**Kick-off memo: tethered inspection ROV**

Our customer inspects dams, water intakes, quay walls and ships' hulls with its own crews. It keeps its vehicles for years and repairs them itself. It needs a small tethered underwater vehicle with a movable camera and lamps. This is the basic version, with no arm or sonar. It is a middle-priced product, and a cheap repair counts for as much as a low purchase price. We plan 120 a year.

What it has to do:

- Work at 50 m, sealed to IP68, in fresh and sea water of 0 to 25 °C, often silty.
- Make 2 m/s ahead, turn on the spot, and rise or sink without making way.
- Look up to 100° away from dead ahead in every direction, and reach any view from any other within 10 s. The lamps must light whatever the camera sees.
- With the camera looking ahead, stay within 950 mm long, 500 mm wide and 450 mm high, and under 35 kg. Two people launch it by hand.
- Come up by itself if the link fails.
- Survive being set down on stone at 3 g, and knocks on the camera.
- Offer weed and lines nothing loose to catch.
- Let a crew change a thruster or the electronics on the quay with hand tools.

What it has to fit:

- The customer's console, reel and tether exist. The tether brings 300 V isolated DC, an earth, an RS-485 pair and a balanced video pair, seven conductors in all. The vehicle's loads may take 850 W together.
- The tether bears 80 kg and is used for hauling. It has a strain grip that ends in a shackle with a 6 mm pin. If a crew forgets the grip, a snatch of twice the vehicle's weight at the connector must not break anything.

Processes and suppliers are open.

**Design reasoning**

**What the water and the crew do to it**

At 50 m the pressure is 0.5 MPa. The tether pulls with 80 kg, or 785 N. At 30 kg the complete vehicle weighs about 294 N, so the snatch at the connector is about 590 N. At 2 m/s the dynamic pressure is 2 kPa.

**Design decisions**

1. **One round hull carries everything.** An open frame with a 160 × 600 mm canister displaces only 12 litres there. It needs well over 10 litres of foam to float 30 kg, and its motor leads run outside. A barrel of 250 mm diameter and 380 mm length between two hemispheres gives most of the buoyancy itself and hides the leads. It reaches 20 mm further forward than aft of the depth thrusters. With even ends, and 140 mm of ballast in each skid instead of 80, the vehicle would be about 0.7 kg too heavy to rise, and lightening the ballast alone would sink the nose. Flat ends lose: at 8 mm one weighs 3.1 kg and sees 0.75 × 0.5 × (125/8)² = 92 MPa. A 2 mm hemisphere weighs 1.5 kg and adds 4 litres.

2. **The shell is 2 mm stainless steel 316.** A plain shell collapses at 2.42E(t/D)^2.5 / (0.93 L/D), about 1.6 MPa with t/D = 2/248 and L/D = 463/248. That is three times the working pressure; 1.5 mm would halve it. A 3 mm aluminium shell saves 3.8 kg, but that has to go back in as ballast, and steel is easier for the customer to weld.

3. **Four equal thrusters, two level and two upright.** The level pair, 342 mm apart, drives and turns. The upright pair stands 10 mm aft of the barrel's middle, 204 mm apart, in wells let into the flanks. One upright thruster in a tunnel through the middle would save a unit, but it would cut the electronics tray in two and halve the lift.

4. **Each motor stays dry in its own can.** A 52 mm brushed motor drives the propeller directly. An open, flooded brushless motor needs no shaft seal, but its magnets collect iron from harbour silt. The 76 mm propeller is meant to take the motor's rated 0.34 N m at 4,200 rpm (150 W) and give 44 N at rest, an estimate. Water on the 8 mm shaft adds 0.5 × 50 = 25 N, so the inner of the two 6800 bearings carries about 69 N along the shaft. Two lip seals with grease between them run on a hard-chromed track. Neck, shaft and motor unscrew as one cartridge.

5. **The skids let the depth jets pass.** The skids are 42 mm tubes, 148 mm apart. Each would cover 33 mm of the 79 mm duct mouth above it. Skids clear of the jets on the inside would stand only 83 mm apart. So each skid has a well of 80 mm bore in line with the duct. The skids are sealed for buoyancy and hold ballast aft, against the weight of the camera head. Each leg comes off with one M4 screw, which frees the depth thrusters downward. A frame inside the hull stands over each pair of legs. If the whole 883 N of a 3 g landing strikes one skid's nose sideways, the forward leg takes 883 × 365/250 × cos 20°, or 1,210 N square to it, and over 92 mm that makes 111 N m at the hull. The 4 mm frame, with a rim 33 mm deep, has 717 mm³ there and sees 155 MPa; 2 mm with a rim of 23 mm would yield at a third of that load. The 18.6 mm stubs see 104 N m on 632 mm³, or 165 MPa, and the 22 × 1.5 mm legs up to 190 at their vents. The skid itself doesn't hold: at its well only 9 mm of its width is left, with 154 mm³, and 883 × 115 × 180/250 N mm, or 73 N m, makes about 475 MPa there. A 20 × 5 mm bar, 100 mm long, welded along its inboard side past the well would bring that to about 110 MPa; the model doesn't have it yet.

6. **The whole camera head moves, not a camera behind a dome.** A hemispherical dome stops short of 90° off the bow, and the brief asks for 100°. A fork rolls endlessly on a slip ring, and a pod with camera and lamps tilts 110° each way in it.
   - *Tilt:* at 2 m/s, with a drag coefficient of 1, the tube takes 14 N at 86 mm and the lamps 7 N at 79 mm, about 1.8 N m. The gear motor gives 2 N m.
   - *Roll:* in air, all of the pod's 2 kg at 86 mm would ask 1.7 N m. The same motor through 20 and 30 teeth gives 3 N m less friction, about 2.8.
   - *Structure:* water pushes the 25 mm spindle inward with 245 N, which the front one of its two 6804 bearings takes.

7. **A knock slips a clutch, not a gearbox.** Disc springs press friction clutches that slip at 3.5 N m in roll and 2.5 N m in tilt, above the drives' ratings and below their peaks. Hall switches see the spindle and the fork themselves, so the zero is found again after a slip.

8. **The tether pulls on an eye, not on its connector.** A steel elbow brings the leads in on top, and an 8 mm brace closes an eye with it for the shackle, with 8.6 mm of room for the 6 mm pin. Pulled straight up, with the pin a third of the way along, the brace, built in over 42 mm, sees 635 × 42 × 4/27 N mm on 50 mm³, or about 80 MPa, with up to 9 more from the pull along the rod. A pull square to it gives 785 × 42 × 4/27 N mm, or about 97 MPa; a 6 mm brace would reach about 230 there, and 316 yields at 205. Without the grip, 590 N at the gland, 137 mm from the elbow's upright leg, gives 135 MPa in its 20 × 3 mm tube.

9. **The electronics leave by the stern on one tray.** The tray is 108 mm wide and the stern bore 118 mm. It hangs on the stern cover and slides on two rails into a bearer. The 850 W converter is screwed to it, so its heat goes through the tray to the aluminium cover as well as through the air to the hull.

10. **No lead runs outside.** Motor cores pass through steel tubes and are potted there, so a flooded can leaves the hull dry.

11. **Both ends have handles.** One sits forward on top, and a pair of the same stands aft, on either side of the connector. With the forward one alone, the second person would have to hold the stern or the tether, and wet hands can drop 30 kg that way.

**How 120 a year are made**

- Barrel, wells and frames: laser-cut, the first two then rolled; heads spun. Flat blanks and simple mandrels suit this volume.
- Flange necks: turned, then faced, bored and tapped after welding, because welding distorts the seal faces.
- Cans, cross barrel and camera tube: 63 mm tube with one common M60 × 1.5 sealed socket, so one set of tools and gauges serves all.
- Wet closures: turned aluminium, anodised, guarded by zinc anodes.
- Ducts: 480 a year justify a mould; glass-filled PBT with 0.75° of draft.
- Propellers: sintered PA12 in two hands, without tooling.
- Bought: motors, bearings, seals, slip ring, converter, connector, camera, lamp modules and sensors.

**Order of assembly and service**

1. Weld wells, frames, rails and bearer into the open barrel, then the cans. Their lead tubes are sealed from inside.
2. Weld on the heads, then handles, elbow, brace and leg stubs. Finish the seal bores, pressure-test and paint.
3. Draw in and pot the motor leads. Screw in the thruster cartridges, then fit the skids.
4. Bolt the roll head to the nose with its fork empty, so that a straight driver reaches all twelve screws. Then fit the pod, camera and bezel.
5. Slide in the tray, plugging in its leads, and bolt the stern cover.
6. Draw a vacuum through the test plug's port, then trim in water, with the tether paid out, by plates under the hull.

For service, a thruster or the tray comes out the same way.

**Check against the brief**

- *50 m, IP68:* to be tested. The plain shell has a factor of three, but the wells interrupt its round, so it must be worked out with them before release. The vacuum doesn't reach the four thruster cans, which are potted off; each needs a leak test of its own.
- *0 to 25 °C:* to be tested. The converter may reach about 80 °C at full power in 25 °C water, and the one bought must be rated for that.
- *2 m/s:* to be tested. Two thrusters give an estimated 62 N at that speed. On the hull's 0.049 m² this allows a drag coefficient of 0.63 for everything, tether included, which is tight; the drag must be summed piece by piece before release.
- *Turn on the spot, rise and sink:* met. The level pair can push opposite ways, and an eighth of the upright pair's estimated 88 N overcomes the 11 N of lift.
- *View 100° off the bow:* met, 110° with endless roll.
- *Any view within 10 s:* met at rest, where 180° of roll at 20°/s takes 9 s. At 2 m/s to be tested, since seal friction comes on top of the tilt's 1.8 N m; if it takes more than 0.2, the tilt needs a stronger gear motor.
- *Lamps follow the view:* met; they sit on the pod.
- *Size:* met, about 866 × 426 × 392 mm of the 950 × 500 × 450 allowed.
- *Under 35 kg:* met, 29 kg of pieces and about 30 kg complete.
- *Comes up by itself:* to be tested. The estimate is about 1.1 kg of lift in fresh water, without the tether's weight, which is not known; that lift carries 50 m of tether at up to 22 g a metre in water. Each vehicle must be trimmed with its wet tether paid out, and the sea needs about a dozen more plates. The controller must also stop the thrusters when commands cease, which isn't laid down yet.
- *Set down at 3 g:* on both skids to be tested; the estimate is 14 MPa in the frame rims. On one skid's nose not met: a sideways 883 N gives 155 MPa in the rims and up to 190 in the legs, below the yield of 205, but the skid yields at its well from about 380 N, and the shell round the stubs is not worked out. Before release that sum must be done and each skid must get its bar; the two bars take about 0.14 kg of the lift.
- *Knocks on the camera:* clutch settings to be tested. A knock head-on or along the tilt axis slips neither clutch; fork, bushes and spindle bearings must be worked out for it, with a force agreed with the customer.
- *Nothing loose outside:* met, apart from the tether.
- *Hand-tool repair:* met. A depth thruster costs the removal of a skid first.
- *850 W:* met behind the converter. Motors 749 W, lamps 40 W and head drives 14 W leave 37 W for camera and boards, since the controller holds the sum under 35 A at 24 V, or 840 W. The converter's loss of 60 W comes on top; if the customer's 850 W include it, the controller's limit must drop to 790 W.
- *Tether 785 N:* not met. The brace holds, at about 90 MPa pulled straight up and 97 pulled square to it, but the shell and welds under it are not worked out. Before release they must be, for the full 785 N, and the model doesn't have any stiffening that they may turn out to need.
- *Snatch 590 N:* the elbow holds, at 135 MPa; shell, connector and gland are to be tested.
- *Seven conductors, 6 mm pin:* met, with seven poles and 8.6 mm of room. The tether's diameter must be asked, for the gland's 8.5 mm bore.
- *Years in silt and sea water:* not shown. Seal wear must be tested and the anodes' life worked out.
- *Middle price, cheap repair:* not costed.

Weak spots still open: the thruster motors have no torque in reserve at rest, before the friction of their seals, so the propeller needs less pitch if they draw over 7.8 A. Tilt has little at full speed, before seal friction. By estimate the vehicle floats about 1° nose down without its tether. A tether that hangs on the eye with the whole 1.1 kg would raise the nose by about 9°, until five of the aft trim plates are moved forward.

design.py (build123d, millimetres) builds the pieces and their assembly, and ends with product, the parts list, where each made piece names the folder of its shop programs. Its other words: bodies: what moves as one, the first standing still; joins: how the copies of a body hold; joints: a tree, each at 0 in the pose drawn; couples: gears, screws, belts and cables; cables: drawn only; order: each copy with the way it comes from, and how far; show: about six seconds of the product at work; yearly: how many are made in a year; spec: the ratings, loads, sizes and flows of such a product; drives: what moves each axis; tools: tool points with their payload; balances: it walks, flies, swims or balances. Part 1 of 4:

FILE: design.py
"""Tethered inspection ROV: a welded stainless capsule on skids, four thrusters and a roll and tilt camera head."""

import functools
import math
from collections import namedtuple

from build123d import *


# ---------------------------------------------------------------- standard sizes
PITCH = {3: 0.5, 4: 0.7, 5: 0.8}
CLEARANCE = {2: 2.4, 3: 3.4, 4: 4.5}
CAP_HEAD = {3: (5.5, 2.5), 4: (7, 3)}  # ISO 4762: head diameter, key
BREAK = 0.3  # broken edge
LEAD_IN = 0.5
CORD, GLAND_WIDTH, GLAND_DEPTH = 2, 2.7, 1.6  # static O-rings, squeezed 20%
THIN_CORD, THIN_GLAND_WIDTH, THIN_GLAND_DEPTH = 1.5, 2, 1.2

# ---------------------------------------------------------------- hull (x forward, y to port, from the middle between the depth thrusters)
HULL_D, HULL_LENGTH, HULL_MID = 250, 380, 10  # the barrel reaches further forward than aft, to float the camera head
HULL_WALL = 2
HULL_R = HULL_D / 2
LINING_R = HULL_R - HULL_WALL
WELD_PLAY = SADDLE_PLAY = 0.2
FLANGE_T, FLANGE_BOLTS = 6, 12
STERN_X, STERN_FLANGE_D, STERN_NECK_D, STERN_NECK_LENGTH, STERN_PCD = -302, 152, 126, 19, 140
STERN_BORE = 118
NOSE_X, NOSE_FLANGE_D, NOSE_NECK_D, NOSE_NECK_LENGTH, NOSE_PCD, NOSE_BOLT_START = 331, 104, 84, 18, 94, 15
NOSE_BORE = 76
COVER_T = 7
COVER_SPIGOT = 8
WELL_Y, WELL_BORE = 102, 66
WELL_SET_BACK = 2.2  # the can touches only the well's lips; the gap of 3.7 behind it takes pickle, primer and rinsing water, and drains
WELL_D, WELL_AXIS_Y = WELL_BORE + 2 * HULL_WALL, WELL_Y - WELL_SET_BACK

SKID_D, SKID_WALL, SKID_LENGTH, SKID_X = 42, 1.5, 420, -46
SKID_BORE = SKID_D - 2 * SKID_WALL
SKID_REACH, LEG_ANGLE, LEG_D, LEG_WALL, LEG_XS = 217, 20, 22, 1.5, (-180, 70)
SKID_WELL_BORE, SKID_WELL_WALL = 80, 3  # a well let into each skid, in line with the depth thruster's duct, gives its jet a free way down
SKID_WELL_D, SKID_WELL_OFF = SKID_WELL_BORE + 2 * SKID_WELL_WALL, WELL_Y - SKID_REACH * math.sin(math.radians(LEG_ANGLE))
SKID_SPIGOT, DRAIN_D, LEG_VENT_ZS = 5, 4, (33, 67)  # the skids are welded tight and give buoyancy; the legs flood, with a vent at the head and a drain at the foot
STUB_FOOT, STUB_D, STUB_LENGTH, STUB_SCREW_Z = 6, 18.6, 30, 15  # the skids come off, to free the depth thrusters
BALLAST_D, BALLAST_LENGTH, PLUG_WELD_D = 38, 80, 10
BALLAST_X = SKID_X - SKID_LENGTH / 2 + SKID_SPIGOT + BALLAST_LENGTH / 2  # the ballast lies against the aft cap, to trim the camera head
SKID_HOLLOW_D, SKID_HOLLOW_Z, SKID_HOLLOW_ROUND = 34, 14, 7  # for the same reason the aft caps are solid and the forward ones hollow
AXIS_Z = SKID_REACH * math.cos(math.radians(LEG_ANGLE)) + SKID_D / 2

# A frame inside the shell stands over each pair of legs and takes their moment, 3.3 N m a g: 4.6 MPa a g in its rim,
# and 155 MPa if a landing of 3 g strikes one skid's nose sideways
FRAME_XS, FRAME_T, FRAME_RIM_R, FRAME_BAR_ZS, FRAME_WINDOW, LIMBER_D = (-176, 69), 4, 90, (-44, -70), (78, -44, 34), 16  # window: y, z, diameter
# Trim is set from outside, at four bosses under the hull, for weight, pitch and roll. A plate weighs 68 g in water:
# three aft and one forward in fresh water, about three more on each boss in the sea, with screws to suit
TRIM_XS, TRIM_ANGLE, TRIM_BOSS_D, TRIM_BOSS, TRIM_THREAD_DEPTH = (-110, 105), 11, 12, 12, 8
TRIM_D, TRIM_T, TRIM_PLATES = 50, 5, (3, 1)
# Zinc anodes on bare studs guard the aluminium closures and the steel's crevices: two under the hull, one on the pod, which turns in plastic bushes
ANODE_D, ANODE_T, ANODE_XS, ANODE_ANGLE, POD_ANODE_X, POD_ANODE_ANGLE = 22, 11, (-155, 155), 5, 62, 35

HANDLE_D, HANDLE_X, HANDLE_SPAN, HANDLE_HEIGHT, HANDLE_ANGLE, HANDLE_BEND = 10, 123, 126, 37, 70, 25
STERN_HANDLE_X, STERN_HANDLE_TURN = -110, 30  # a pair, on either side of the connector
# The tether's grip is shackled through the eye between elbow and brace, so the connector lies slack. The eye bears the tether's 785 N,
# and the elbow twice the vehicle's weight at the gland, should the grip be left off.
ELBOW_D, ELBOW_X, ELBOW_BEND, ELBOW_LEG = 20, -92, 24, 24
ELBOW_WALL, ELBOW_SEAT_Z = 3, 8
TETHER_Z = HULL_R + ELBOW_BEND - 1
BRACE_D, BRACE_SLOPE, BRACE_TOE_X, BRACE_LENGTH = 8, 36, -58, 48
DOUBLER_X, DOUBLER_LENGTH, DOUBLER_ANGLE, DOUBLER_T, DOUBLER_CORNER = -80, 84, 28, 3, 12  # it lines the shell under elbow and brace, and is plug welded under the toe
NIPPLE_X, NIPPLE_D, NIPPLE_CONE = -124, 32, 8
NIPPLE_THREAD, NIPPLE_PITCH, NIPPLE_RELIEF_D, NIPPLE_RELIEF, NIPPLE_STEP = 27, 1.5, 24.8, 2.5, 10  # M27 x 1.5, for the socket's union nut
NIPPLE_NOSE_D, NIPPLE_GLAND_Z, NIPPLE_KEY_Z, NIPPLE_FLATS, NIPPLE_LENGTH = 22, 13.5, 18, 19.5, 22  # the socket slides on without turning, and the flats take the tether's twist

# ---------------------------------------------------------------- the screwed, sealed end of cans, barrel and camera tube
TUBE_D, TUBE_WALL = 63, 2.5
TUBE_BORE = TUBE_D - 2 * TUBE_WALL
END_THREAD, END_PITCH = 60, 1.5  # M60 x 1.5
END_SEAT, END_SEAT_DEPTH, END_THREAD_DEPTH, END_RELIEF_DEPTH = 60.5, 6.5, 17, 20
SPIGOT_D, SPIGOT_LAND, SPIGOT_GLAND_Z, SPIGOT_RELIEF_D, SPIGOT_THREAD_Z, SPIGOT_LENGTH = 60.4, 6, 1.6, 57.6, 8.5, 15
SPIGOT_GLAND_D = END_SEAT - 2 * GLAND_DEPTH
SPANNER_HOLE, SPANNER_DEPTH, SPANNER_PCD = 3.5, 4, 44
# These ends are tightened to 20 N m, with insulating paste on land and thread; the tilt motor's cap, which bears the clutch's 2.5 N m, has thread lock instead.

# ---------------------------------------------------------------- thruster (z from the can's neck end toward its cap)
CAN_LENGTH, CAN_PORT_Z = 164, 136
SIDE_X, SIDE_Y, DEPTH_Z = -46, 171, -86
STRUT_D, STRUT_WALL, STRUT_X = 14, 2, -36
STRUT_BORE = STRUT_D - 2 * STRUT_WALL
LEAD_TUBE_X, LEAD_TUBE_LENGTH = SIDE_X + CAN_PORT_Z, 19
# A motor's two cores of 1.5 mm2 lie apart in a two-hole bush and are potted behind it, so that a flooded can leaves the hull dry
CORE_D, CORE_PITCH, DAM_LENGTH, POTTING_LENGTH = 2.4, 3.6, 6, 16
CONDUIT_Z, CONDUIT_BEND, CONDUIT_ANGLE, CONDUIT_LEGS = DEPTH_Z + CAN_PORT_Z, 19, 45, (23, 4)
NECK_FLANGE_D, NECK_FLANGE_T, NECK_COVE, STEM_D, STEM_END = 63, 5, 17, 24, -43
DUCT_SEAT_D, DUCT_SEAT_FLATS, NECK_TIP = 22, 20, -55
DUCT_CLIP_D, DUCT_CLIP_T = 21, 1.2  # DIN 471 22 x 1.2
MOUNT_D, MOUNT_SLEEVE_D, MOUNT_Z, MOUNT_FLANGE_Z, MOUNT_SCREW_Z, MOUNT_SCREW_START = 46, 52, 16, 24, 20, 90
MOUNT_COUNTERSINK, MOUNT_THREAD_DEPTH = 6.8, 6.5  # ISO 10642 M3
MOTOR_Z, MOTOR_D, MOTOR_LENGTH, MOTOR_BOSS_D, MOTOR_BOSS, MOTOR_PCD, MOTOR_SHAFT = 26, 52, 92, 18, 2, 35, 16
CUT_OUT, CUT_OUT_AT = (8, 4, 20), (-5.5, 15.5)  # on the motor's back: width, thickness, length
SHAFT_D, SHAFT_FLAT, SHAFT_COLLAR_D, SHAFT_END, TANG, TANG_Z, TANG_END = 8, 7, 12.5, -84, 4, -1.5, 4.5
PROP_BEARING = (10, 12.9, 19, 5)  # 6800, of clearance C3 since both rings are pressed: bore, inner ring, outside, width; it passes clear over the seal track
PROP_BEARING_ZS, BEARING_GRIP, POCKET_Z, NECK_LAND_D = (-36, -9), 0.01, -1.2, 14.5  # the neck is warmed to 80 C to take the bearings
BEARING_CLIP_D, BEARING_CLIP_Z, BEARING_CLIP_T = 20, -3.8, 1  # inverted circlip JV 19 x 1, in a groove to DIN 472
PROP_SEAL = (8, 16, 5)
GREASE_ROOM, SEAL_SPACER_BORE = 6, 13  # the room between the two seals is packed with marine grease; their track is hard chromed
PROP_SEAL_Z = NECK_TIP + 2 * PROP_SEAL[2] + GREASE_ROOM + LEAD_IN
COUPLING_D, COUPLING_Z, COUPLING_END, COUPLING_SLOT, COUPLING_BORE, COUPLING_SCREW_Z = 16, -1, 23, 6, 14, 16
DUCT_D, DUCT_WALL, DUCT_LENGTH, DUCT_Z = 84, 2.5, 45, -42
DUCT_HUB_D, DUCT_HUB, DUCT_STRUT, DUCT_DRAFT, DUCT_LIP, DUCT_ROOT = 28, 8, 3, 0.75, 0.6, 1
PROP_D, PROP_BLADES = 76, 3
PROP_PITCH, PROP_HUB_D, PROP_HUB, PROP_Z = 50, 22, 18, -56.5  # at rest it takes the motor's rated 0.34 N m at 4200 rpm and gives 44 N; 31 N at 2 m/s
BLADE_SECTIONS = ((8, 17, 4.5), (18, 28, 3.2), (28, 34, 2.4), (39, 27, 1.8))  # radius, chord, thickness
DRIVE_PIN_D, DRIVE_PIN_LENGTH, DRIVE_PIN_DEPTH, PROP_THREAD, PROP_FLOAT = 2.5, 16, 2, 5, 0.2
PROP_THREAD_Z = PROP_Z - PROP_HUB - PROP_FLOAT  # the nut, at 1.5 N m, clamps its washer to this step of the shaft and leaves the hub free
WASHER = (5.3, 10, 1)  # ISO 7089 M5
TOP_CAP_D, TOP_CAP_T, TOP_CAP_TURNS = 62, 7, (-27, -5)
CONE_LENGTH, CONE_RIM, CONE_SHOULDER, CONE_CURVE = 27, 3, (40, 18.5), 45
CONE_HOLE_OFF, CONE_HOLE_TURNS = 4, (0, 90)  # for a hook spanner
CAP_HOLLOW_D, CAP_FLOOR = 50, 1

# ---------------------------------------------------------------- slip clutch of roll and tilt (z outward from its friction face)
# A knock on the camera slips it above its drive's rating and under its peak. Both lie in the dry; their faces are greased, and the nut is set by the measured torque:
# roll 960 N x 0.18 x (10.9 + 9.1) mm = 3.5 N m, between 2.8 and 4.2; tilt 1050 N x 0.15 x (6.9 + 9.3) mm = 2.5 N m, between 2 and 3.
# The tilt's two discs stand in series and can be set from 600 to 2000 N, for any friction from 0.08 to 0.25.
Disc = namedtuple("Disc", "outside bore thickness free travel")  # DIN 2093, with its travel as set
Nut = namedtuple("Nut", "outside across slot height")  # self-locking shaft nut; across: over its slots
Clutch = namedtuple("Clutch", "shaft flats thread end disc discs nut")
ROLL_CLUTCH = Clutch(15.97, 14.4, 15, 11.5, Disc(31.5, 16.3, 1.25, 2.15, 0.3), 1, Nut(25, 21, 4, 7))
TILT_CLUTCH = Clutch(12, 10, 12, 13.5, Disc(25, 12.2, 1.5, 2.05, 0.14), 2, Nut(21, 18, 3, 7))
CLUTCH_PITCH, CLUTCH_RELIEF, CLUTCH_UNDERCUT, DISC_SPARE = 1, 1.5, 0.8, 0.6  # the spring's seat ends DISC_SPARE short of the nut
CLUTCH_FACE_D, CLUTCH_WASHER_D, CLUTCH_WASHER_T, CLUTCH_PLAY = 26, 32, 2, 0.2

# ---------------------------------------------------------------- camera roll (z forward from the nose flange, y up)
RING_D, RING_T, SPINDLE_Y, ROLL_POSE = 105, 15, 19, -27
NOSE_COUNTERBORE = (7.5, 8.4)  # so deep that the screws' tips stand out behind the flange
ROLL_BEARING = (20, 23.8, 32, 7)  # 6804
ROLL_SEAL = (25, 35, 7)
SPINDLE_SHOULDER_D, SPINDLE_CONE = 22, 4  # the seals' lips ride up a cone of 20 degrees, DIN 3760
ROLL_SEAL_Z, ROLL_LAND_D, ROLL_SHOULDER_Z, ROLL_SPACER = 0.5, 29, -1.5, 16
ROLL_REAR_Z = ROLL_SHOULDER_Z - 2 * ROLL_BEARING[3] - ROLL_SPACER
HOUSING_BOSS = 0.2 - ROLL_REAR_Z
HOUSING_PILOT, HOUSING_RELIEF = 8, 0.8  # the boss is relieved where it passes the neck's weld
INDEX_MAGNET, INDEX_POCKET = (6, 3), 3.6  # a magnet in the spindle passes a Hall switch in the housing once a turn, with 12 mT
INDEX_R, INDEX_ANGLE, INDEX_D, INDEX_LENGTH, INDEX_DEPTH = 19.5, 220, 4, 24, 18
INDEX_WAY, INDEX_NOTCH = (-28, -5), 5  # the switch's wires pass the motor plate in a grommet, which goes in by a notch
INDEX_Z = ROLL_SHOULDER_Z - ROLL_BEARING[3] - ROLL_SPACER / 2
PLATE_T, RETAINER_T, ROLL_POST_R, ROLL_POST, ROLL_POST_STUD = 3, 2, 30, 30, 8
ROLL_PLATE_Z = -HOUSING_BOSS - RETAINER_T - ROLL_POST
MODULE, WHEEL_TEETH, PINION_TEETH, BACKLASH, GEAR_WIDTH = 1, 30, 20, 0.08, 8  # the housing's bores set the mesh, and the motor plate follows in its clearance holes
PINION_Y = SPINDLE_Y - MODULE * (WHEEL_TEETH + PINION_TEETH) / 2
WHEEL_BORE, WHEEL_NOSE_D, WHEEL_NOSE, WHEEL_BOSS, SPINDLE_BORE = 16, 23.5, 3, 8.5, 10
WHEEL_LENGTH = GEAR_WIDTH + WHEEL_NOSE
PINION_HUB_D, PINION_HUB, PINION_WIDTH, PINION_SCREW_Z, PINION_FLOOR = 16, 19, 9, -12, -2
# The pinion's nose runs in the housing, 9.4 from the middle of the mesh and 37.5 from the gearbox's face: of the tooth's 200 N the gearbox bears 50
PILOT_BEARING, PILOT_SHOULDER_D, PILOT_DEPTH = (6, 8.2, 13, 5), 8, 6  # 686, free along its seat
WHEEL_SHOULDER_Z = ROLL_REAR_Z - 0.1
WHEEL_Z = WHEEL_SHOULDER_Z - WHEEL_LENGTH
PINION_Z, ROLL_CLUTCH_Z = WHEEL_Z - LEAD_IN, WHEEL_Z - WHEEL_BOSS
SPINDLE_END = ROLL_CLUTCH_Z - ROLL_CLUTCH.end
GEARBOX_D, GEARBOX_LENGTH, GEAR_MOTOR_D, GEAR_MOTOR_LENGTH = 36, 34, 24.4, 65
GEARBOX_BOSS_D, GEARBOX_BOSS, GEARBOX_PCD, GEARBOX_SHAFT = 22, 2.5, 28, 20
SLIP_RING_D, SLIP_RING_LENGTH, SLIP_RING_SCREWS, SLIP_RING_FLANGE = 12.5, 20, 20, 2
SLIP_ROTOR_D, SLIP_ROTOR_END, ROTOR_SLEEVE, SLEEVE_GRIP = 5, 11, 6, 0.2
SLEEVE_VENT = 3  # a notch in each sleeve joins the pod's air to the hull's, for the vacuum test

# ---------------------------------------------------------------- fork (x forward from the back of its base, y along the tilt axis)
FORK_Z, FORK_HEIGHT, FORK_BASE_T, CHEEK_T, TILT_X = 38, 41, 6, 5, 43
TILT_RANGE, TILT_POSE = 110, 57
BEVEL_WIDTH, BEVEL_ANGLE = 40, 22  # the camera tube's stops
FORK_SPIGOT_D, CHEEK_SCREW_Z, CHEEK_DOWEL_Z, DOWEL_D, DOWEL_LENGTH = 12, 15, 7, 3, 10
DOWEL_SLIP = 3.1  # the drive cheek finds the pod's axis before it is screwed tight
TRUNNION_D, BOSS_D, BOSS_HEIGHT, BOSS_ROUND = 16, 22, 20, 6
JOURNAL_D, TRUNNION_BORE, TRUNNION_GLAND_YS, TRUNNION_Y, LOOM_SLEEVE_Y = 15.97, 10, (51, 47.3), 44, 51
CLUTCH_HUB_D, CLUTCH_HUB_Y, TILT_SCREW_Y = 15.8, 35, 38.3
CUP_D, CUP_BORE, CUP_SEAT, CUP_THREAD, CUP_PITCH, CUP_RELIEF_D = 37, 26, 32.5, 32, 1, 30.4  # the drive trunnion's cup holds the tilt clutch, under a cover with M32 x 1
CUP_FLOOR, CUP_SHOULDER, CUP_GLAND_Z, CUP_LAND, CUP_LENGTH = 2, 2.7, 1.2, 4.2, 10  # floor and shoulder from the cheek, the others from the shoulder
CUP_COVER_LENGTH, CUP_COVER_T, CUP_SPANNER_PCD, CUP_SPANNER_DEPTH = 17.5, 4, 24, 2.5
# A magnet, potted in the fork's base, passes a Hall switch in the pod at each end of the tilt, with 10 mT
END_MAGNET, END_MAGNET_Y, END_SWITCH_R, END_SWITCH_Y, END_BOSS_D = (8, 3), 23, 25.3, 2, 6.8
WIRE_TUBE_D, WIRE_TUBE_WALL, WIRE_TUBE_OFF, WIRE_TUBE_BEND, WIRE_TUBE_DROP, WIRE_TUBE_TIP = 10, 1, 8.5, 15, 9, 7

# ---------------------------------------------------------------- pod (x along the camera, y along the tilt axis)
CROSS_LENGTH, BARREL_CAP_T = 112, 3
BUSH = (16, 18, 6, 24, 1)  # bore, outside, length, flange, flange thickness
BUSH_PLAY, BUSH_GRIP = 0.07, 0.08  # its bore is E10 once pressed in
FORK_GAP = CROSS_LENGTH + 2 * (BARREL_CAP_T + BUSH[4]) + 0.6
CHEEK_Y = FORK_GAP / 2
CAP_BORE = 16.3  # wider than the bush, so that the journal never rubs the cap
TILT_PLATE_D, TILT_PLATE_PCD, TILT_PLATE_GAP, TILT_THREAD_DEPTH = 57, 46, 6, 8.5
TILT_GROMMET = (5, 7.5, 9.5, 1)  # bore, hole, flange, lip: the motor's plate floats in rubber and takes only torque, so the bushes alone carry the pod
TILT_SPACER = TILT_PLATE_GAP + PLATE_T + TILT_GROMMET[3]
POD_PORT_D, POD_PORT_Y, POD_SPANNER_PCD = 20, -11, 30
# The loom is held in the cable trunnion and in an eye of the cage, and coiled round the tilt motor between them: the whole tilt takes the coil from 19.5 to 25 of radius
LOOM_D, COIL_R, COIL_PITCH, COIL_START, COIL_END, COIL_Y, COIL_POINTS = 3.6, 23.5, 5.5, 76, 1005, -34.3, 24  # angles from the camera's axis, upward
CAGE_D, CAGE_BORE, CAGE_START, CAGE_WINDOW_D, CAGE_EYE = 57.6, 54.6, -40.5, 18, (3.8, 6.4, 4)  # eye: bore, outside, length
CAMERA_TUBE_START, CAMERA_TUBE_END, BEZEL_D, BEZEL_LENGTH = 8, 116, 70, 24
WINDOW_D, WINDOW_T, WINDOW_Z, APERTURE_D = 50, 8, -9, 40
WINDOW_THREAD, WINDOW_PITCH, WINDOW_RING_T, WINDOW_RING_BORE, WINDOW_RING_PCD = 56, 1, 6, 43, 49  # M56 x 1
WINDOW_RING_HOLE = (2.5, 3)  # for a pin spanner: diameter, depth
CAMERA_BOARD, CAMERA_SCREWS, CAMERA_CASE, CAMERA_X = 38, 34, 4, 98
CARRIER_D, CARRIER_BORE, CARRIER_PLATE, CARRIER_PILOT = 57.4, 33, 7, 1.8
CARRIER_START, CARRIER_LEG, CARRIER_GAP, CARRIER_FOOT, CARRIER_SCREW_Y = 22, 28, 44, (16, 4), 10  # foot: width, thickness
POD_PLUG, POD_PLUG_X, BALUN, BALUN_X, SACHET, SACHET_X = (14, 7, 22), 56, (14, 10, 18), 62, (24, 6, 18), 38
LAMP_X, LAMP_Y, POST_D, POST_END = 43, 54, 14, 62
POST_SPIGOT_D, POST_BORE, LAMP_SPIGOT_D, LAMP_SPIGOT_Z, LAMP_WAY_D, LAMP_PORT_D = 11, 5, 10, -3.5, 5, 4
POST_SEAT, LAMP_SEAT, POST_FLOOR = POST_SPIGOT_D + 0.1, LAMP_SPIGOT_D + 0.1, LAMP_Y - 3  # the lamp's spigot stands on the floor of its seat, brazed with 0.05 all round over a lap of 8 to 10
LAMP_D, LAMP_BACK_Z, LAMP_HEAD_Z, LAMP_HEAD_D, LAMP_RIM_Z, LAMP_RIM_D, LAMP_END = 32, 9, 27, 33, 50, 36, 63
LAMP_THREAD, LAMP_PITCH, LAMP_THREAD_END, LAMP_NOSE_D, LAMP_GLASS_Z = 30, 1, 37, 27, 54  # M30 x 1
LAMP_GLASS_T, LAMP_LIP_D, LED_D, LED_Z, LED_DRIVER, LAMP_HOLLOW = 4, 23, 21, 41, 4, (14, 16)

# ---------------------------------------------------------------- electronics
TRAY_X = STERN_X + COVER_SPIGOT
TRAY_T, TRAY_BEND, TRAY_TOP, TRAY_WIDTH, TRAY_FLANGE, TRAY_START, TRAY_END = 3, 4, 6, 108, 22, -280, 108
TAB_WIDTH, TAB_HEIGHT, TAB_SCREW_Z, TAB_SCREW_YS, TAB_THREAD_DEPTH = 80, 30, 28, (-30, 0, 30), 8.5
TONGUE_WIDTH, TONGUE_TIP, TONGUE_END, TONGUE_TAPER = 60, 16, 150, 25
BEARER_X, BEARER_HEIGHT, BEARER_MOUTH, BEARER_LAND = 120, 36, 20, 4
RAIL, RAIL_T, RAIL_DROP, RAIL_PLAY, TRAY_RAMP = 15, 2, 1, 3, (30, 9)  # the tray's flanges ride up their ramps on to two angles, and slide on them to the bearer
RAIL_Y, RAIL_Z = TRAY_WIDTH / 2 + RAIL_PLAY + RAIL_T, TRAY_TOP - TRAY_FLANGE - RAIL_DROP - RAIL_T
TRAY_GROMMET, TRAY_PORTS = (8.5, 12, 16, 1.5), ((-275, -22), (TRAY_END, 14))  # the tray's own leads pass through it and stay inside the stern neck's bore
BOARD_T, BOARD_WIDTH, BOARD_INSET, BOARD_CORNER, STANDOFF_D, STANDOFF_LENGTH = 1.6, 86, 4.5, 2, 4.2, 10
BOARD_Z = TRAY_TOP - TRAY_T + STANDOFF_LENGTH
POWER_BOARD, DRIVER_BOARD, CONTROL_BOARD = 64, 46, 100  # lengths
POWER_X, DRIVER_XS, CONTROL_X = -240, (-181, -131, -81, -31), 48
POWER_IN, POWER_OUTS = (-21, 0), [(22, y) for y in (-26, -13, 0, 13, 26)]  # sockets on the boards
DRIVER_IN, DRIVER_OUT, DRIVER_SIGNAL = (0, -35), (0, 35), (17, -20)
CONTROL_IN, CONTROL_TETHER, CONTROL_ROLL, CONTROL_HEAD = (-30, -36), (-28, 36), (44, -22), (44, 12)
CONTROL_DRIVERS = [(-44, y) for y in (-24, -8, 8, 24)]
CONTROL_DEPTH, CONTROL_COMPASS, CONTROL_LEAK, CONTROL_INDEX = (-10, 36), (8, 36), (24, 36), (14, 13)
CONVERTER, CONVERTER_X, CONVERTER_SCREWS = (190, 80, 34), -131, (150, 60)
CONVERTER_TERMINAL, CONVERTER_TERMINAL_Y = (10, 24, 16), 22
CLINCH_D = 5.4
COMPASS, COMPASS_X, COMPASS_SCREWS = (20, 40, 9), 80, 32
DESICCANT, DESICCANT_X = (18, 60, 12), 56
SENSOR_AT, SENSOR_THREAD, SENSOR_PITCH = (0, -26), 13.157, 1.337  # G1/4
TEST_PLUG_AT, TEST_PLUG_THREAD, TEST_PLUG_PITCH = (34, -18), 10, 1  # DIN 908 M10 x 1
LEAK_PAD_X, LEAK_PAD_T = -140, 3
SUPPLY_AT, SUPPLY_SOCKET, SUPPLY_SCREWS, SUPPLY_PLUG, SUPPLY_NOSE = (-258, 28), (12, 32, 20), 24, (12, 20, 12), (8, 16, 10)
EARTH_STUD_Z, EARTH_SCREW_AT, STUD_LENGTH, STUD_FLANGE = -52, (SUPPLY_AT[0], -13), 12, 1
LUG_PALM, LUG_T, LUG_TUBE, LUG_BARREL, LUG_REACH = 8, 1.6, 4.2, 7, 14

UP = (Align.CENTER, Align.CENTER, Align.MIN)
DOWN = (Align.CENTER, Align.CENTER, Align.MAX)
SIDES = (1, -1)  # port, starboard


def sin(degrees):
    return math.sin(math.radians(degrees))


def cos(degrees):
    return math.cos(math.radians(degrees))


def frame(origin, z, x):
    return Plane(origin, x_dir=x, z_dir=z).location


def circle_points(diameter, count, start=0):
    return [(diameter / 2 * cos(start + 360 * k / count), diameter / 2 * sin(start + 360 * k / count)) for k in range(count)]


def radial(radius, z, angle):
    """A place on a cylinder about z, with its own z pointing outward."""
    return frame((radius * cos(angle), radius * sin(angle), z), (cos(angle), sin(angle), 0), (0, 0, 1))


def half_section(*corners):
    """Sketch of a turned piece. A corner is (diameter, z), with a third size for a chamfer, or (diameter, z, "R", radius)."""
    with BuildSketch() as half:
        with BuildLine():
            Polyline(*[(c[0] / 2, c[1]) for c in corners], close=True)
        make_face()
        for diameter, z, *edge in corners:
            if edge:
                corner = half.vertices().sort_by_distance((diameter / 2, z, 0))[0]
                fillet(corner, edge[1]) if edge[0] == "R" else chamfer(corner, edge[0])
    return Plane.XZ * half.sketch


def gland(diameter, floor, z0, z1):
    """Corners of a square groove from z0 to z1."""
    return [(diameter, z0), (floor, z0), (floor, z1), (diameter, z1)]


def spigot():
    """Corners of the male end: O-ring land, relief and thread."""
    return [(SPIGOT_D, 0), *gland(SPIGOT_D, SPIGOT_GLAND_D, SPIGOT_GLAND_Z, SPIGOT_GLAND_Z + GLAND_WIDTH), (SPIGOT_D, SPIGOT_LAND), (SPIGOT_RELIEF_D, SPIGOT_LAND),
            (SPIGOT_RELIEF_D, SPIGOT_THREAD_Z), (END_THREAD, SPIGOT_THREAD_Z), (END_THREAD, SPIGOT_LENGTH, 1)]


def socket(z, way, stock=0):
    """Corners of the female end at z, from the mouth inward: lead-in, seal bore, thread and relief. stock is left a side in the seal bore."""
    seat = END_SEAT - 2 * stock
    corners = [(END_SEAT + 0.8, 0), (seat, 1.1 * (1 + stock / 0.4)), (seat, END_SEAT_DEPTH), (END_THREAD, END_SEAT_DEPTH), (END_THREAD, END_THREAD_DEPTH),
               (END_THREAD + 0.3, END_THREAD_DEPTH), (END_THREAD + 0.3, END_RELIEF_DEPTH), (TUBE_BORE, END_RELIEF_DEPTH)]
    return [(diameter, z + way * depth) for diameter, depth in corners]


def annulus(outside, bore):
    with BuildSketch() as ring:
        Circle(outside / 2)
        Circle(bore / 2, mode=Mode.SUBTRACT)
    return ring.sketch


def tapped(size, depth):
    """Room of a blind tapped hole, down from z = 0: the thread at its major diameter, the tap drill and its point."""
    core, drilled = size - PITCH[size], depth + 3 * PITCH[size]
    with BuildPart() as hole:
        revolve(half_section((0, 0), (size, 0), (size, -depth), (core, -depth), (core, -drilled), (0, -drilled - 0.18 * core)), Axis.Z)
    return hole.part


def drill_point(diameter):
    return 0.18 * diameter  # 140 degree carbide drill


# ================================================================ hull
@functools.cache
def lining():
    """The dry faces of barrel and well, which meet edge to edge in an outside corner weld."""
    with BuildPart() as room:
        with Locations(frame((HULL_MID, 0, 0), (1, 0, 0), (0, 0, -1))):
            Cylinder(LINING_R, HULL_LENGTH)
        with Locations(*[frame((0, side * WELL_AXIS_Y, 0), (0, 0, 1), (0, side, 0)) for side in SIDES]):
            Cylinder(WELL_D / 2, HULL_D, mode=Mode.SUBTRACT)
    curved = room.faces().filter_by(GeomType.CYLINDER).sort_by(SortBy.AREA)
    return curved[-1], curved[:2].sort_by(Axis.Y)[-1]


CONDUIT_END_R = TUBE_D / 2 + CONDUIT_LEGS[1]
CONDUIT_X = -CONDUIT_END_R * cos(CONDUIT_ANGLE) - CONDUIT_BEND * (1 + sin(CONDUIT_ANGLE))
CONDUIT_ELEVATION = math.degrees(math.asin(CONDUIT_Z / (HULL_R - HULL_WALL / 2)))
# holes in the barrel: x, angle up from the port side, size along x, size round the hull
BARREL_HOLES = [(ELBOW_X, 90, ELBOW_D + 0.3, ELBOW_D + 0.3)]
BARREL_HOLES += [(LEAD_TUBE_X, 90 - side * 90, STRUT_D + WELD_PLAY, STRUT_D + WELD_PLAY) for side in SIDES]
BARREL_HOLES += [(CONDUIT_X + 0.1, 90 - side * (90 - CONDUIT_ELEVATION), STRUT_D + 0.4, STRUT_D + 2.3) for side in SIDES]


def make_hull_barrel():
    with BuildPart() as barrel:
        thicken(lining()[0], HULL_WALL)
        for x, angle, along, around in BARREL_HOLES:
            way = Vector(0, cos(angle), sin(angle))
            with BuildSketch(Plane(Vector(x, 0, 0) + way * LINING_R, x_dir=(1, 0, 0), z_dir=way)):
                SlotOverall(around, along, rotation=90) if around > along else Circle(along / 2)
            extrude(amount=2 * HULL_WALL, both=True, mode=Mode.SUBTRACT)
    return barrel.part


DOUBLER_HOLES = [(ELBOW_X - DOUBLER_X, ELBOW_D + 0.3), (BRACE_TOE_X - DOUBLER_X, PLUG_WELD_D)]  # x, diameter


def make_elbow_doubler():
    """Rolled about x, from -z toward +y."""
    with BuildPart() as doubler:
        with BuildSketch(Plane.XZ):
            with Locations((0, DOUBLER_T / 2 - LINING_R)):
                Rectangle(DOUBLER_LENGTH, DOUBLER_T)
        revolve(axis=Axis.X, revolution_arc=DOUBLER_ANGLE)
        fillet(doubler.edges().sort_by(SortBy.LENGTH)[:4], DOUBLER_CORNER)
        for x, size in DOUBLER_HOLES:
            with Locations(Rot(DOUBLER_ANGLE / 2, 0, 0) * Pos(x, 0, -LINING_R)):
                Hole(size / 2)
    return doubler.part


def make_thruster_well():
    with BuildPart() as well:
        thicken(lining()[1], HULL_WALL)
    return well.part


def head(neck):
    """A hemisphere about the origin, its pole toward -z, with the hole for a neck."""
    with BuildPart() as dome:
        with BuildSketch(Plane.XZ):
            add(annulus(HULL_D, 2 * LINING_R))
            with Locations(((neck + WELD_PLAY) / 2, 0)):
                Rectangle(HULL_D, HULL_D, align=(Align.MIN, Align.MAX), mode=Mode.INTERSECT)
        revolve(axis=Axis.Z)
    return dome.part


def make_stern_head():
    return head(STERN_NECK_D)


def make_nose_head():
    return head(NOSE_NECK_D)


def neck(flange, outside, bore, length, pcd, start=0):
    """A flanged neck, its face on z = 0, with a step round the bore for the O-ring. Face, step, bore and threads are cut after welding."""
    step = bore + 2 * GLAND_WIDTH
    with BuildPart() as ring:
        revolve(half_section((step, 0), (flange, 0, 0.8), (flange, -FLANGE_T, "R", 1.5), (outside, -FLANGE_T, "R", 0.8), (outside, -length, LEAD_IN),
                             (bore, -length, LEAD_IN), (bore, -GLAND_DEPTH, BREAK), (step, -GLAND_DEPTH)), Axis.Z)
        with PolarLocations(pcd / 2, FLANGE_BOLTS, start):
            Hole(4 / 2, FLANGE_T)  # M4
    return ring.part


def make_stern_neck():
    return neck(STERN_FLANGE_D, STERN_NECK_D, STERN_BORE, STERN_NECK_LENGTH, STERN_PCD)


def make_nose_neck():
    return neck(NOSE_FLANGE_D, NOSE_NECK_D, NOSE_BORE, NOSE_NECK_LENGTH, NOSE_PCD, NOSE_BOLT_START)


def make_tray_bearer():
    """The sloping sides of its mouth lead the tray's pointed tongue into the slot."""
    middle, slot, land = TRAY_TOP - TRAY_T / 2, TRAY_T + 0.6, TONGUE_WIDTH / 2 - BEARER_LAND
    mouth = [(land, slot / 2), (TONGUE_TIP / 2 + BEARER_LAND, BEARER_MOUTH / 2), (-TONGUE_TIP / 2 - BEARER_LAND, BEARER_MOUTH / 2), (-land, slot / 2)]
    with BuildPart() as bearer:
        with BuildSketch():
            Circle(LINING_R - WELD_PLAY)
            with Locations((0, middle)):
                Rectangle(HULL_D, BEARER_HEIGHT, mode=Mode.INTERSECT)
            with Locations((0, middle + 0.25)):
                Rectangle(TONGUE_WIDTH + 1, slot, mode=Mode.SUBTRACT)
                Polygon(*mouth, *[(-x, -y) for x, y in mouth], align=None, mode=Mode.SUBTRACT)
        extrude(amount=HULL_WALL)
    return bearer.part


def make_hull_frame():
    """It lines the lower half of the barrel and carries the rails; the tray passes through its notch, and the bilge drains under it."""
    window_y, window_z, window_d = FRAME_WINDOW
    with BuildPart() as floor:
        with BuildSketch() as opening:
            Circle(FRAME_RIM_R)
            with Locations((0, FRAME_BAR_ZS[1])):
                Rectangle(HULL_D, HULL_R, align=(Align.CENTER, Align.MAX), mode=Mode.INTERSECT)
            fillet(opening.vertices(), 4)
        window = extrude(amount=FRAME_T, mode=Mode.PRIVATE)
        with BuildSketch():
            Circle(LINING_R - WELD_PLAY)
            with Locations((0, RAIL_Z)):
                Rectangle(HULL_D, HULL_R, align=(Align.CENTER, Align.MAX), mode=Mode.INTERSECT)
            RectangleRounded(2 * (RAIL_Y - RAIL), -2 * FRAME_BAR_ZS[0], 6, mode=Mode.SUBTRACT)
            with Locations(*[(side * window_y, window_z) for side in SIDES]):
                Circle(window_d / 2, mode=Mode.SUBTRACT)
            with Locations((0, -LINING_R)):
                Circle(LIMBER_D / 2, mode=Mode.SUBTRACT)
        extrude(amount=FRAME_T)
        add(window, mode=Mode.SUBTRACT)
    return floor.part


RAIL_LENGTH = TRAY_END - TRAY_START


def make_tray_rail():
    """A stock angle along x, its heel on the axis."""
    with BuildPart() as rail:
        with BuildSketch(Plane.YZ):
            Rectangle(RAIL, RAIL_T, align=Align.MIN)
            Rectangle(RAIL_T, RAIL, align=Align.MIN)
        extrude(amount=RAIL_LENGTH / 2, both=True)
    return rail.part


def make_trim_boss():
    """z from the hull."""
    with BuildPart() as boss:
        revolve(half_section((0, 0), (TRIM_BOSS_D, 0), (TRIM_BOSS_D, TRIM_BOSS, LEAD_IN), (0, TRIM_BOSS)), Axis.Z)
        with Locations((0, 0, TRIM_BOSS)):
            add(tapped(4, TRIM_THREAD_DEPTH), mode=Mode.SUBTRACT)
    return boss.part


def make_trim_plate():
    return plate(TRIM_D, TRIM_T, [(0, 0, CLEARANCE[4])])


SKID_PLUG_AT = (BALLAST_X - SKID_X, 0, -SKID_D / 2)  # the hole vents the skid while it is welded and takes its leak test; the ballast's plug weld closes it last
SKID_WELL_AT = (-SKID_X, 0, SKID_WELL_OFF)


def make_skid():
    """Along x, with +z outboard. Its two ends share their air behind the well."""
    with BuildPart() as skid:
        extrude(Plane.YZ * annulus(SKID_D, SKID_BORE), SKID_LENGTH / 2, both=True)
        with Locations(SKID_PLUG_AT):
            Hole(PLUG_WELD_D / 2, 2 * SKID_WALL)
        with Locations(frame(SKID_WELL_AT, (0, 1, 0), (0, 0, 1))):
            Cylinder((SKID_WELL_D + SADDLE_PLAY) / 2, 2 * SKID_D, mode=Mode.SUBTRACT)
    return skid.part


def make_skid_well():
    """Rolled about y. It lies on the skid's saddle and is welded tight all round."""
    with BuildPart(mode=Mode.PRIVATE) as bite:
        with Locations(frame((0, 0, 0), (0, 1, 0), (0, 0, 1))):
            Cylinder(SKID_WELL_D / 2, 2 * SKID_D)
        with Locations(frame((0, 0, -SKID_WELL_OFF), (1, 0, 0), (0, 0, -1))):
            Cylinder(SKID_D / 2, 2 * SKID_WELL_D, mode=Mode.INTERSECT)
    with BuildPart() as well:
        thicken(bite.faces().sort_by(Axis.Z)[0], -SKID_WELL_WALL)
    return well.part


def make_skid_cap():
    seat = SKID_BORE - WELD_PLAY
    with BuildPart() as cap:
        revolve(half_section((0, -SKID_SPIGOT), (seat, -SKID_SPIGOT, LEAD_IN), (seat, 0), (SKID_D, 0), (SKID_D, SKID_D / 2, "R", SKID_D / 2 - 1), (0, SKID_D / 2)), Axis.Z)
    return cap.part


def make_skid_nose():
    with BuildPart() as nose:
        add(make_skid_cap())
        revolve(half_section((0, -SKID_SPIGOT), (SKID_HOLLOW_D, -SKID_SPIGOT), (SKID_HOLLOW_D, SKID_HOLLOW_Z, "R", SKID_HOLLOW_ROUND), (0, SKID_HOLLOW_Z)), Axis.Z, mode=Mode.SUBTRACT)
    return nose.part


def make_ballast_bar():
    with BuildPart() as bar:
        Cylinder(BALLAST_D / 2, BALLAST_LENGTH)
    return bar.part


def coped_tube(outside, wall, reach, saddle):
    """A tube from z = 0 up to the round of diameter saddle, whose axis lies along x at z = reach."""
    with BuildPart() as tube:
        extrude(annulus(outside, outside - 2 * wall), reach - saddle / 4)
        with Locations(frame((0, 0, reach), (1, 0, 0), (0, 0, 1))):
            Cylinder((saddle + SADDLE_PLAY) / 2, 2 * outside, mode=Mode.SUBTRACT)
    return tube.part


def make_leg_stub():
    """z from the hull; its screw lies along y."""
    with BuildPart() as stub:
        revolve(half_section((0, 0), (LEG_D, 0), (LEG_D, STUB_FOOT), (STUB_D, STUB_FOOT), (STUB_D, STUB_LENGTH, 1), (0, STUB_LENGTH)), Axis.Z)
        with Locations(radial(0, STUB_SCREW_Z, 90)):
            Hole(4 / 2)  # M4
    return stub.part


def make_skid_leg():
    """z from the stub's shoulder."""
    with BuildPart() as leg:
        add(coped_tube(LEG_D, LEG_WALL, SKID_REACH - HULL_R - STUB_FOOT, SKID_D))
        with Locations(radial(LEG_D / 2, STUB_SCREW_Z - STUB_FOOT, 90)):
            Hole(CLEARANCE[4] / 2, 2 * LEG_WALL)
        with Locations(*[radial(LEG_D / 2, z - STUB_FOOT, 90) for z in LEG_VENT_ZS]):
            Hole(DRAIN_D / 2, 2 * LEG_WALL)
    return leg.part


def make_thruster_strut():
    return coped_tube(STRUT_D, STRUT_WALL, SIDE_Y - HULL_R, TUBE_D)


def make_lead_tube():
    with BuildPart() as tube:
        extrude(annulus(STRUT_D, STRUT_BORE), LEAD_TUBE_LENGTH)
    return tube.part


def bent(points, radius, outside, wall=0):
    """Rod or tube along straight lines through the points, bent to one radius at each corner."""
    with BuildPart() as stock:
        with BuildLine() as path:
            FilletPolyline(*points, radius=radius)
        with BuildSketch(Plane(points[0], z_dir=Vector(points[1]) - Vector(points[0]))):
            Circle(outside / 2)
            if wall:
                Circle(outside / 2 - wall, mode=Mode.SUBTRACT)
        sweep(path=path.wire())
    return stock.part


def conduit_corners():
    """From inside the hull round to the depth thruster's can, whose axis is z."""
    tangent = CONDUIT_BEND * math.tan(math.radians(180 - CONDUIT_ANGLE) / 2)
    way = Vector(-cos(CONDUIT_ANGLE), sin(CONDUIT_ANGLE))
    corner = way * (CONDUIT_END_R + tangent)
    return [corner - Vector(0, tangent + CONDUIT_LEGS[0]), corner, way * TUBE_D / 2]


def make_thruster_conduit():
    return bent(conduit_corners(), CONDUIT_BEND, STRUT_D, STRUT_WALL)


def handle_corners():
    run = HANDLE_HEIGHT / math.tan(math.radians(HANDLE_ANGLE))
    foot = Vector(HANDLE_SPAN / 2, 0, 0) + Vector(cos(HANDLE_ANGLE), 0, -sin(HANDLE_ANGLE)) * HANDLE_D / 4
    return [Vector(-foot.X, 0, foot.Z), Vector(run - HANDLE_SPAN / 2, 0, HANDLE_HEIGHT), Vector(HANDLE_SPAN / 2 - run, 0, HANDLE_HEIGHT), foot]


def make_handle():
    with BuildPart() as handle:
        add(bent(handle_corners(), HANDLE_BEND, HANDLE_D))
        split(bisect_by=Plane.XY)
    return handle.part


def elbow_corners():
    return [Vector(0, 0, -ELBOW_BEND - ELBOW_LEG), Vector(0, 0, 0), Vector(NIPPLE_X - ELBOW_SEAT_Z - ELBOW_X, 0, 0)]


def make_tether_elbow():
    return bent(elbow_corners(), ELBOW_BEND, ELBOW_D, ELBOW_WALL)


BRACE = Pos(BRACE_TOE_X, 0, HULL_R) * Rot(0, BRACE_SLOPE - 90, 0)
BRACE_SADDLE, BRACE_SADDLE_D = (BRACE.inverse() * Pos(ELBOW_X - ELBOW_BEND, 0, TETHER_Z - ELBOW_BEND)).position, 2 * ELBOW_BEND + ELBOW_D


def make_elbow_brace():
    """Along z: its toe is mitred to lie on the hull, its head is coped to the elbow's back."""
    mitre = 90 - BRACE_SLOPE
    with BuildPart() as brace:
        Cylinder(BRACE_D / 2, 2 * BRACE_LENGTH)
        split(bisect_by=Plane((0, 0, 0), z_dir=(sin(mitre), 0, cos(mitre))))
        with Locations(frame(BRACE_SADDLE, (0, 1, 0), (0, 0, 1))):
            Cylinder(BRACE_SADDLE_D / 2, 2 * BRACE_D, mode=Mode.SUBTRACT)
    return brace.part


NIPPLE_SEAT, NIPPLE_BORE, ELBOW_SEAT = NIPPLE_NOSE_D + 0.1, ELBOW_D - 2 * ELBOW_WALL, ELBOW_D + 0.1

def make_connector_nipple():
    bore, nose, seat = NIPPLE_BORE, NIPPLE_NOSE_D, ELBOW_SEAT
    with BuildPart() as nipple:
        revolve(half_section((seat, -NIPPLE_CONE, BREAK), (seat + 3, -NIPPLE_CONE), (NIPPLE_D, -1.5), (NIPPLE_D, 0, BREAK), *gland(NIPPLE_THREAD, NIPPLE_RELIEF_D, 0, NIPPLE_RELIEF)[1:],
                             (NIPPLE_THREAD, NIPPLE_STEP, 1), (nose, NIPPLE_STEP), *gland(nose, NIPPLE_SEAT - 2 * GLAND_DEPTH, NIPPLE_GLAND_Z, NIPPLE_GLAND_Z + GLAND_WIDTH),
                             (nose, NIPPLE_LENGTH, LEAD_IN), (bore, NIPPLE_LENGTH, BREAK), (bore, ELBOW_SEAT_Z), (seat, ELBOW_SEAT_Z)), Axis.Z)
        with Locations(*[(side * (NIPPLE_FLATS + nose) / 2, 0, NIPPLE_KEY_Z) for side in SIDES]):
            Box(nose, nose, nose, align=UP, mode=Mode.SUBTRACT)
    return nipple.part


def make_stern_cover():
    """z points aft from the flange, y up. Seal face and ports keep their anodising, and sensor and plug go in with sealant."""
    seat = STERN_BORE - 0.1
    with BuildPart() as cover:
        revolve(half_section((0, -COVER_SPIGOT), (seat, -COVER_SPIGOT, 1), (seat, 0), (STERN_FLANGE_D, 0, 0.8), (STERN_FLANGE_D, COVER_T, "R", 1.5), (0, COVER_T)), Axis.Z)
        with PolarLocations(STERN_PCD / 2, FLANGE_BOLTS):
            Hole(CLEARANCE[4] / 2)
        with Locations(SENSOR_AT):
            Hole(SENSOR_THREAD / 2)
        with Locations(TEST_PLUG_AT):
            Hole(TEST_PLUG_THREAD / 2)
        with Locations(*[frame((y, TAB_SCREW_Z, -COVER_SPIGOT), (0, 0, -1), (1, 0, 0)) for y in TAB_SCREW_YS]):
            add(tapped(4, TAB_THREAD_DEPTH), mode=Mode.SUBTRACT)
    return cover.part


# ================================================================ thruster
def make_thruster_can():
    with BuildPart() as can:
        revolve(half_section((TUBE_D, 0), (TUBE_D, CAN_LENGTH), *socket(CAN_LENGTH, -1), *reversed(socket(0, 1))), Axis.Z)
        with Locations(radial(TUBE_D / 2, CAN_PORT_Z, 0)):
            Hole(STRUT_BORE / 2, 3 * TUBE_WALL)
    return can.part


DUCT_CLIP_Z = STEM_END - DUCT_HUB - 0.1


def make_thruster_neck():
    seat, seal = PROP_BEARING[2] - BEARING_GRIP, PROP_SEAL[1]
    with BuildPart() as part:
        revolve(half_section((DUCT_SEAT_D, NECK_TIP, LEAD_IN), *gland(DUCT_SEAT_D, DUCT_CLIP_D, DUCT_CLIP_Z - DUCT_CLIP_T - 0.1, DUCT_CLIP_Z), (DUCT_SEAT_D, STEM_END), (STEM_D, STEM_END),
                             (STEM_D, -NECK_FLANGE_T, "R", NECK_COVE), (NECK_FLANGE_D, -NECK_FLANGE_T, "R", 1.5), (NECK_FLANGE_D, 0, BREAK), *spigot(),
                             (MOUNT_SLEEVE_D, SPIGOT_LENGTH), (MOUNT_SLEEVE_D, MOUNT_FLANGE_Z, BREAK), (MOUNT_D, MOUNT_FLANGE_Z, LEAD_IN), (MOUNT_D, POCKET_Z), (seat, POCKET_Z, LEAD_IN),
                             *gland(seat, BEARING_CLIP_D, BEARING_CLIP_Z + BEARING_CLIP_T + 0.1, BEARING_CLIP_Z), (seat, PROP_BEARING_ZS[0]), (NECK_LAND_D, PROP_BEARING_ZS[0]),
                             (NECK_LAND_D, PROP_SEAL_Z), (seal, PROP_SEAL_Z), (seal, NECK_TIP, LEAD_IN)), Axis.Z)
        with Locations(*[(side * (DUCT_SEAT_FLATS + STEM_D) / 2, 0, STEM_END) for side in SIDES]):
            Box(STEM_D, STEM_D, STEM_END - NECK_TIP, align=DOWN, mode=Mode.SUBTRACT)  # flats for the spanner, which also key the duct
        with Locations(*mount_screw_places()):
            CounterSinkHole(CLEARANCE[3] / 2, MOUNT_COUNTERSINK / 2, 5, counter_sink_angle=90)
    return part.part


def make_seal_spacer():
    """It holds the outer seal off the inner one against the water's pressure."""
    outside = PROP_SEAL[1] - 0.1
    with BuildPart() as spacer:
        revolve(half_section((SEAL_SPACER_BORE, 0), (outside, 0, BREAK), (outside, GREASE_ROOM, BREAK), (SEAL_SPACER_BORE, GREASE_ROOM)), Axis.Z)
    return spacer.part


def mount_screw_places(radius=MOUNT_SLEEVE_D / 2):
    return [radial(radius, MOUNT_SCREW_Z, MOUNT_SCREW_START + 120 * k) for k in range(3)]


def make_motor_mount():
    seat = MOUNT_D - 0.04
    with BuildPart() as mount:
        revolve(half_section((MOTOR_BOSS_D + 0.1, MOUNT_Z, BREAK), (seat, MOUNT_Z, LEAD_IN), (seat, MOUNT_FLANGE_Z), (MOTOR_D, MOUNT_FLANGE_Z), (MOTOR_D, MOTOR_Z, BREAK), (MOTOR_BOSS_D + 0.1, MOTOR_Z, BREAK)), Axis.Z)
        with PolarLocations(MOTOR_PCD / 2, 2):
            Hole(CLEARANCE[4] / 2, 2 * MOTOR_Z)
        with Locations(*mount_screw_places(MOUNT_D / 2)):
            add(tapped(3, MOUNT_THREAD_DEPTH), mode=Mode.SUBTRACT)
    return mount.part


DRIVE_PIN_Z, TANG_SLOT = PROP_Z - DRIVE_PIN_DEPTH, TANG + 0.1
SHAFT_COLLAR = (PROP_BEARING_ZS[0] + PROP_BEARING[3], PROP_BEARING_ZS[1])
SHAFT_JOURNAL_D, SHAFT_TRACK_END = PROP_BEARING[0], PROP_BEARING_ZS[0] - 1


def make_propeller_shaft():
    journal = SHAFT_JOURNAL_D  # ground k5, and the seal track h8
    with BuildPart() as shaft:
        revolve(half_section((0, SHAFT_END), (PROP_THREAD, SHAFT_END, 0.6), *gland(PROP_THREAD, PROP_THREAD - 1.2, PROP_THREAD_Z - 2, PROP_THREAD_Z)[:3], (SHAFT_D - 1.2, PROP_THREAD_Z), (SHAFT_D, PROP_THREAD_Z + 1.6),
                             (SHAFT_D, SHAFT_TRACK_END), (journal, SHAFT_TRACK_END, LEAD_IN), *gland(journal, SHAFT_COLLAR_D, *SHAFT_COLLAR), (journal, TANG_END, LEAD_IN), (0, TANG_END)), Axis.Z)
        with Locations(*[(0, side * (TANG + journal) / 2, TANG_Z) for side in SIDES]):
            Box(2 * journal, journal, journal, align=UP, mode=Mode.SUBTRACT)
        with Locations(radial(0, DRIVE_PIN_Z, 90)):
            Hole(DRIVE_PIN_D / 2)
    return shaft.part


def make_coupling():
    floor = COUPLING_END - COUPLING_BORE
    with BuildPart() as coupling:
        revolve(half_section((0, COUPLING_Z), (COUPLING_D, COUPLING_Z, LEAD_IN), (COUPLING_D, COUPLING_END, LEAD_IN), (SHAFT_D, COUPLING_END, BREAK), (SHAFT_D, floor), (0, floor - drill_point(SHAFT_D))), Axis.Z)
        with Locations((0, 0, COUPLING_Z)):
            Box(2 * COUPLING_D, TANG_SLOT, COUPLING_SLOT, align=UP, mode=Mode.SUBTRACT)
        with Locations(radial(COUPLING_D / 2, COUPLING_SCREW_Z, 0)):
            Hole(4 / 2, COUPLING_D / 3)  # M4
    return coupling.part


def make_duct():
    """Moulded: ring, hub and struts have draft."""
    bore, end, play, taper = DUCT_D - 2 * DUCT_WALL, DUCT_Z - DUCT_LENGTH, 0.2, 2 * DUCT_LENGTH * math.tan(math.radians(DUCT_DRAFT))
    with BuildPart() as duct:
        revolve(half_section((DUCT_D - taper, DUCT_Z, "R", 1.2), (DUCT_D, end, "R", DUCT_LIP), (bore, end, "R", 1.8), (bore - taper, DUCT_Z, "R", 0.9)), Axis.Z)
        with BuildSketch(Plane.XY.offset(STEM_END)):
            Circle(DUCT_HUB_D / 2)
        extrude(amount=-DUCT_HUB, taper=DUCT_DRAFT)
        with BuildSketch(Plane.XY.offset(STEM_END)):
            with PolarLocations((bore + DUCT_HUB_D) / 4, 3, 60):
                Rectangle((bore - DUCT_HUB_D) / 2 + DUCT_WALL, DUCT_STRUT)
        extrude(amount=-DUCT_HUB, taper=DUCT_DRAFT)
        roots = duct.edges().filter_by(lambda e: e.bounding_box().size.Z > DUCT_HUB / 2 and abs(e.center().Y) > 0.1 and e.bounding_box().min.Z > STEM_END - DUCT_HUB - 0.1)
        fillet(roots, DUCT_ROOT)
        with BuildSketch(Plane.XY.offset(STEM_END)):
            Circle((DUCT_SEAT_D + play) / 2)
            Rectangle(DUCT_SEAT_FLATS + play, DUCT_HUB_D, mode=Mode.INTERSECT)
        extrude(amount=-DUCT_HUB, taper=-DUCT_DRAFT, mode=Mode.SUBTRACT)
    return duct.part


def make_right_propeller():
    """Its hub's face lies on z = 0, the nut's seat at -z."""
    with BuildPart(mode=Mode.PRIVATE) as blade:
        for radius, chord, thickness in BLADE_SECTIONS:
            with BuildSketch(Plane.YZ.offset(radius).shift_origin((radius, 0, -PROP_HUB / 2))):
                Ellipse(chord / 2, thickness / 2, rotation=math.degrees(math.atan(PROP_PITCH / (2 * math.pi * radius))))
        loft()
        Cylinder(PROP_D / 2, 4 * PROP_HUB, rotation=(0, 0, 180), mode=Mode.INTERSECT)
    with BuildPart() as propeller:
        revolve(half_section((0, 0), (PROP_HUB_D, 0, 0.8), (PROP_HUB_D, -PROP_HUB, "R", 3), (0, -PROP_HUB)), Axis.Z)
        with PolarLocations(0, PROP_BLADES, 60):
            add(blade.part)
        Hole((SHAFT_D + 0.2) / 2)
        with Locations(radial(0, -DRIVE_PIN_DEPTH, 90)):
            Cylinder(DRIVE_PIN_D / 2 + 0.1, DRIVE_PIN_LENGTH + 1, mode=Mode.SUBTRACT)
        Box(DRIVE_PIN_D + 0.2, DRIVE_PIN_LENGTH + 1, DRIVE_PIN_DEPTH, align=DOWN, mode=Mode.SUBTRACT)
    return propeller.part


def make_left_propeller():
    with BuildPart() as propeller:
        add(mirror(make_right_propeller(), Plane.XZ, mode=Mode.PRIVATE))
    return propeller.part


def make_top_cap():
    with BuildPart() as cap:
        revolve(half_section((0, -TOP_CAP_T), (TOP_CAP_D, -TOP_CAP_T, "R", 2), (TOP_CAP_D, 0), *spigot(), (CAP_HOLLOW_D, SPIGOT_LENGTH, LEAD_IN), (CAP_HOLLOW_D, CAP_FLOOR, "R", 1), (0, CAP_FLOOR)), Axis.Z)
        with Locations((0, 0, -TOP_CAP_T)), PolarLocations(SPANNER_PCD / 2, 4):
            Hole(SPANNER_HOLE / 2, SPANNER_DEPTH)
    return cap.part


def cone_hole_places():
    """On the cone's flank, square to it."""
    rim = Vector(TUBE_D / 2, 0, -CONE_RIM)
    flank = (Vector(CONE_SHOULDER[0] / 2, 0, -CONE_SHOULDER[1]) - rim).normalized()
    return [Rot(0, 0, turn) * frame(rim + flank * CONE_HOLE_OFF, (-flank.Z, 0, flank.X), flank) for turn in CONE_HOLE_TURNS]
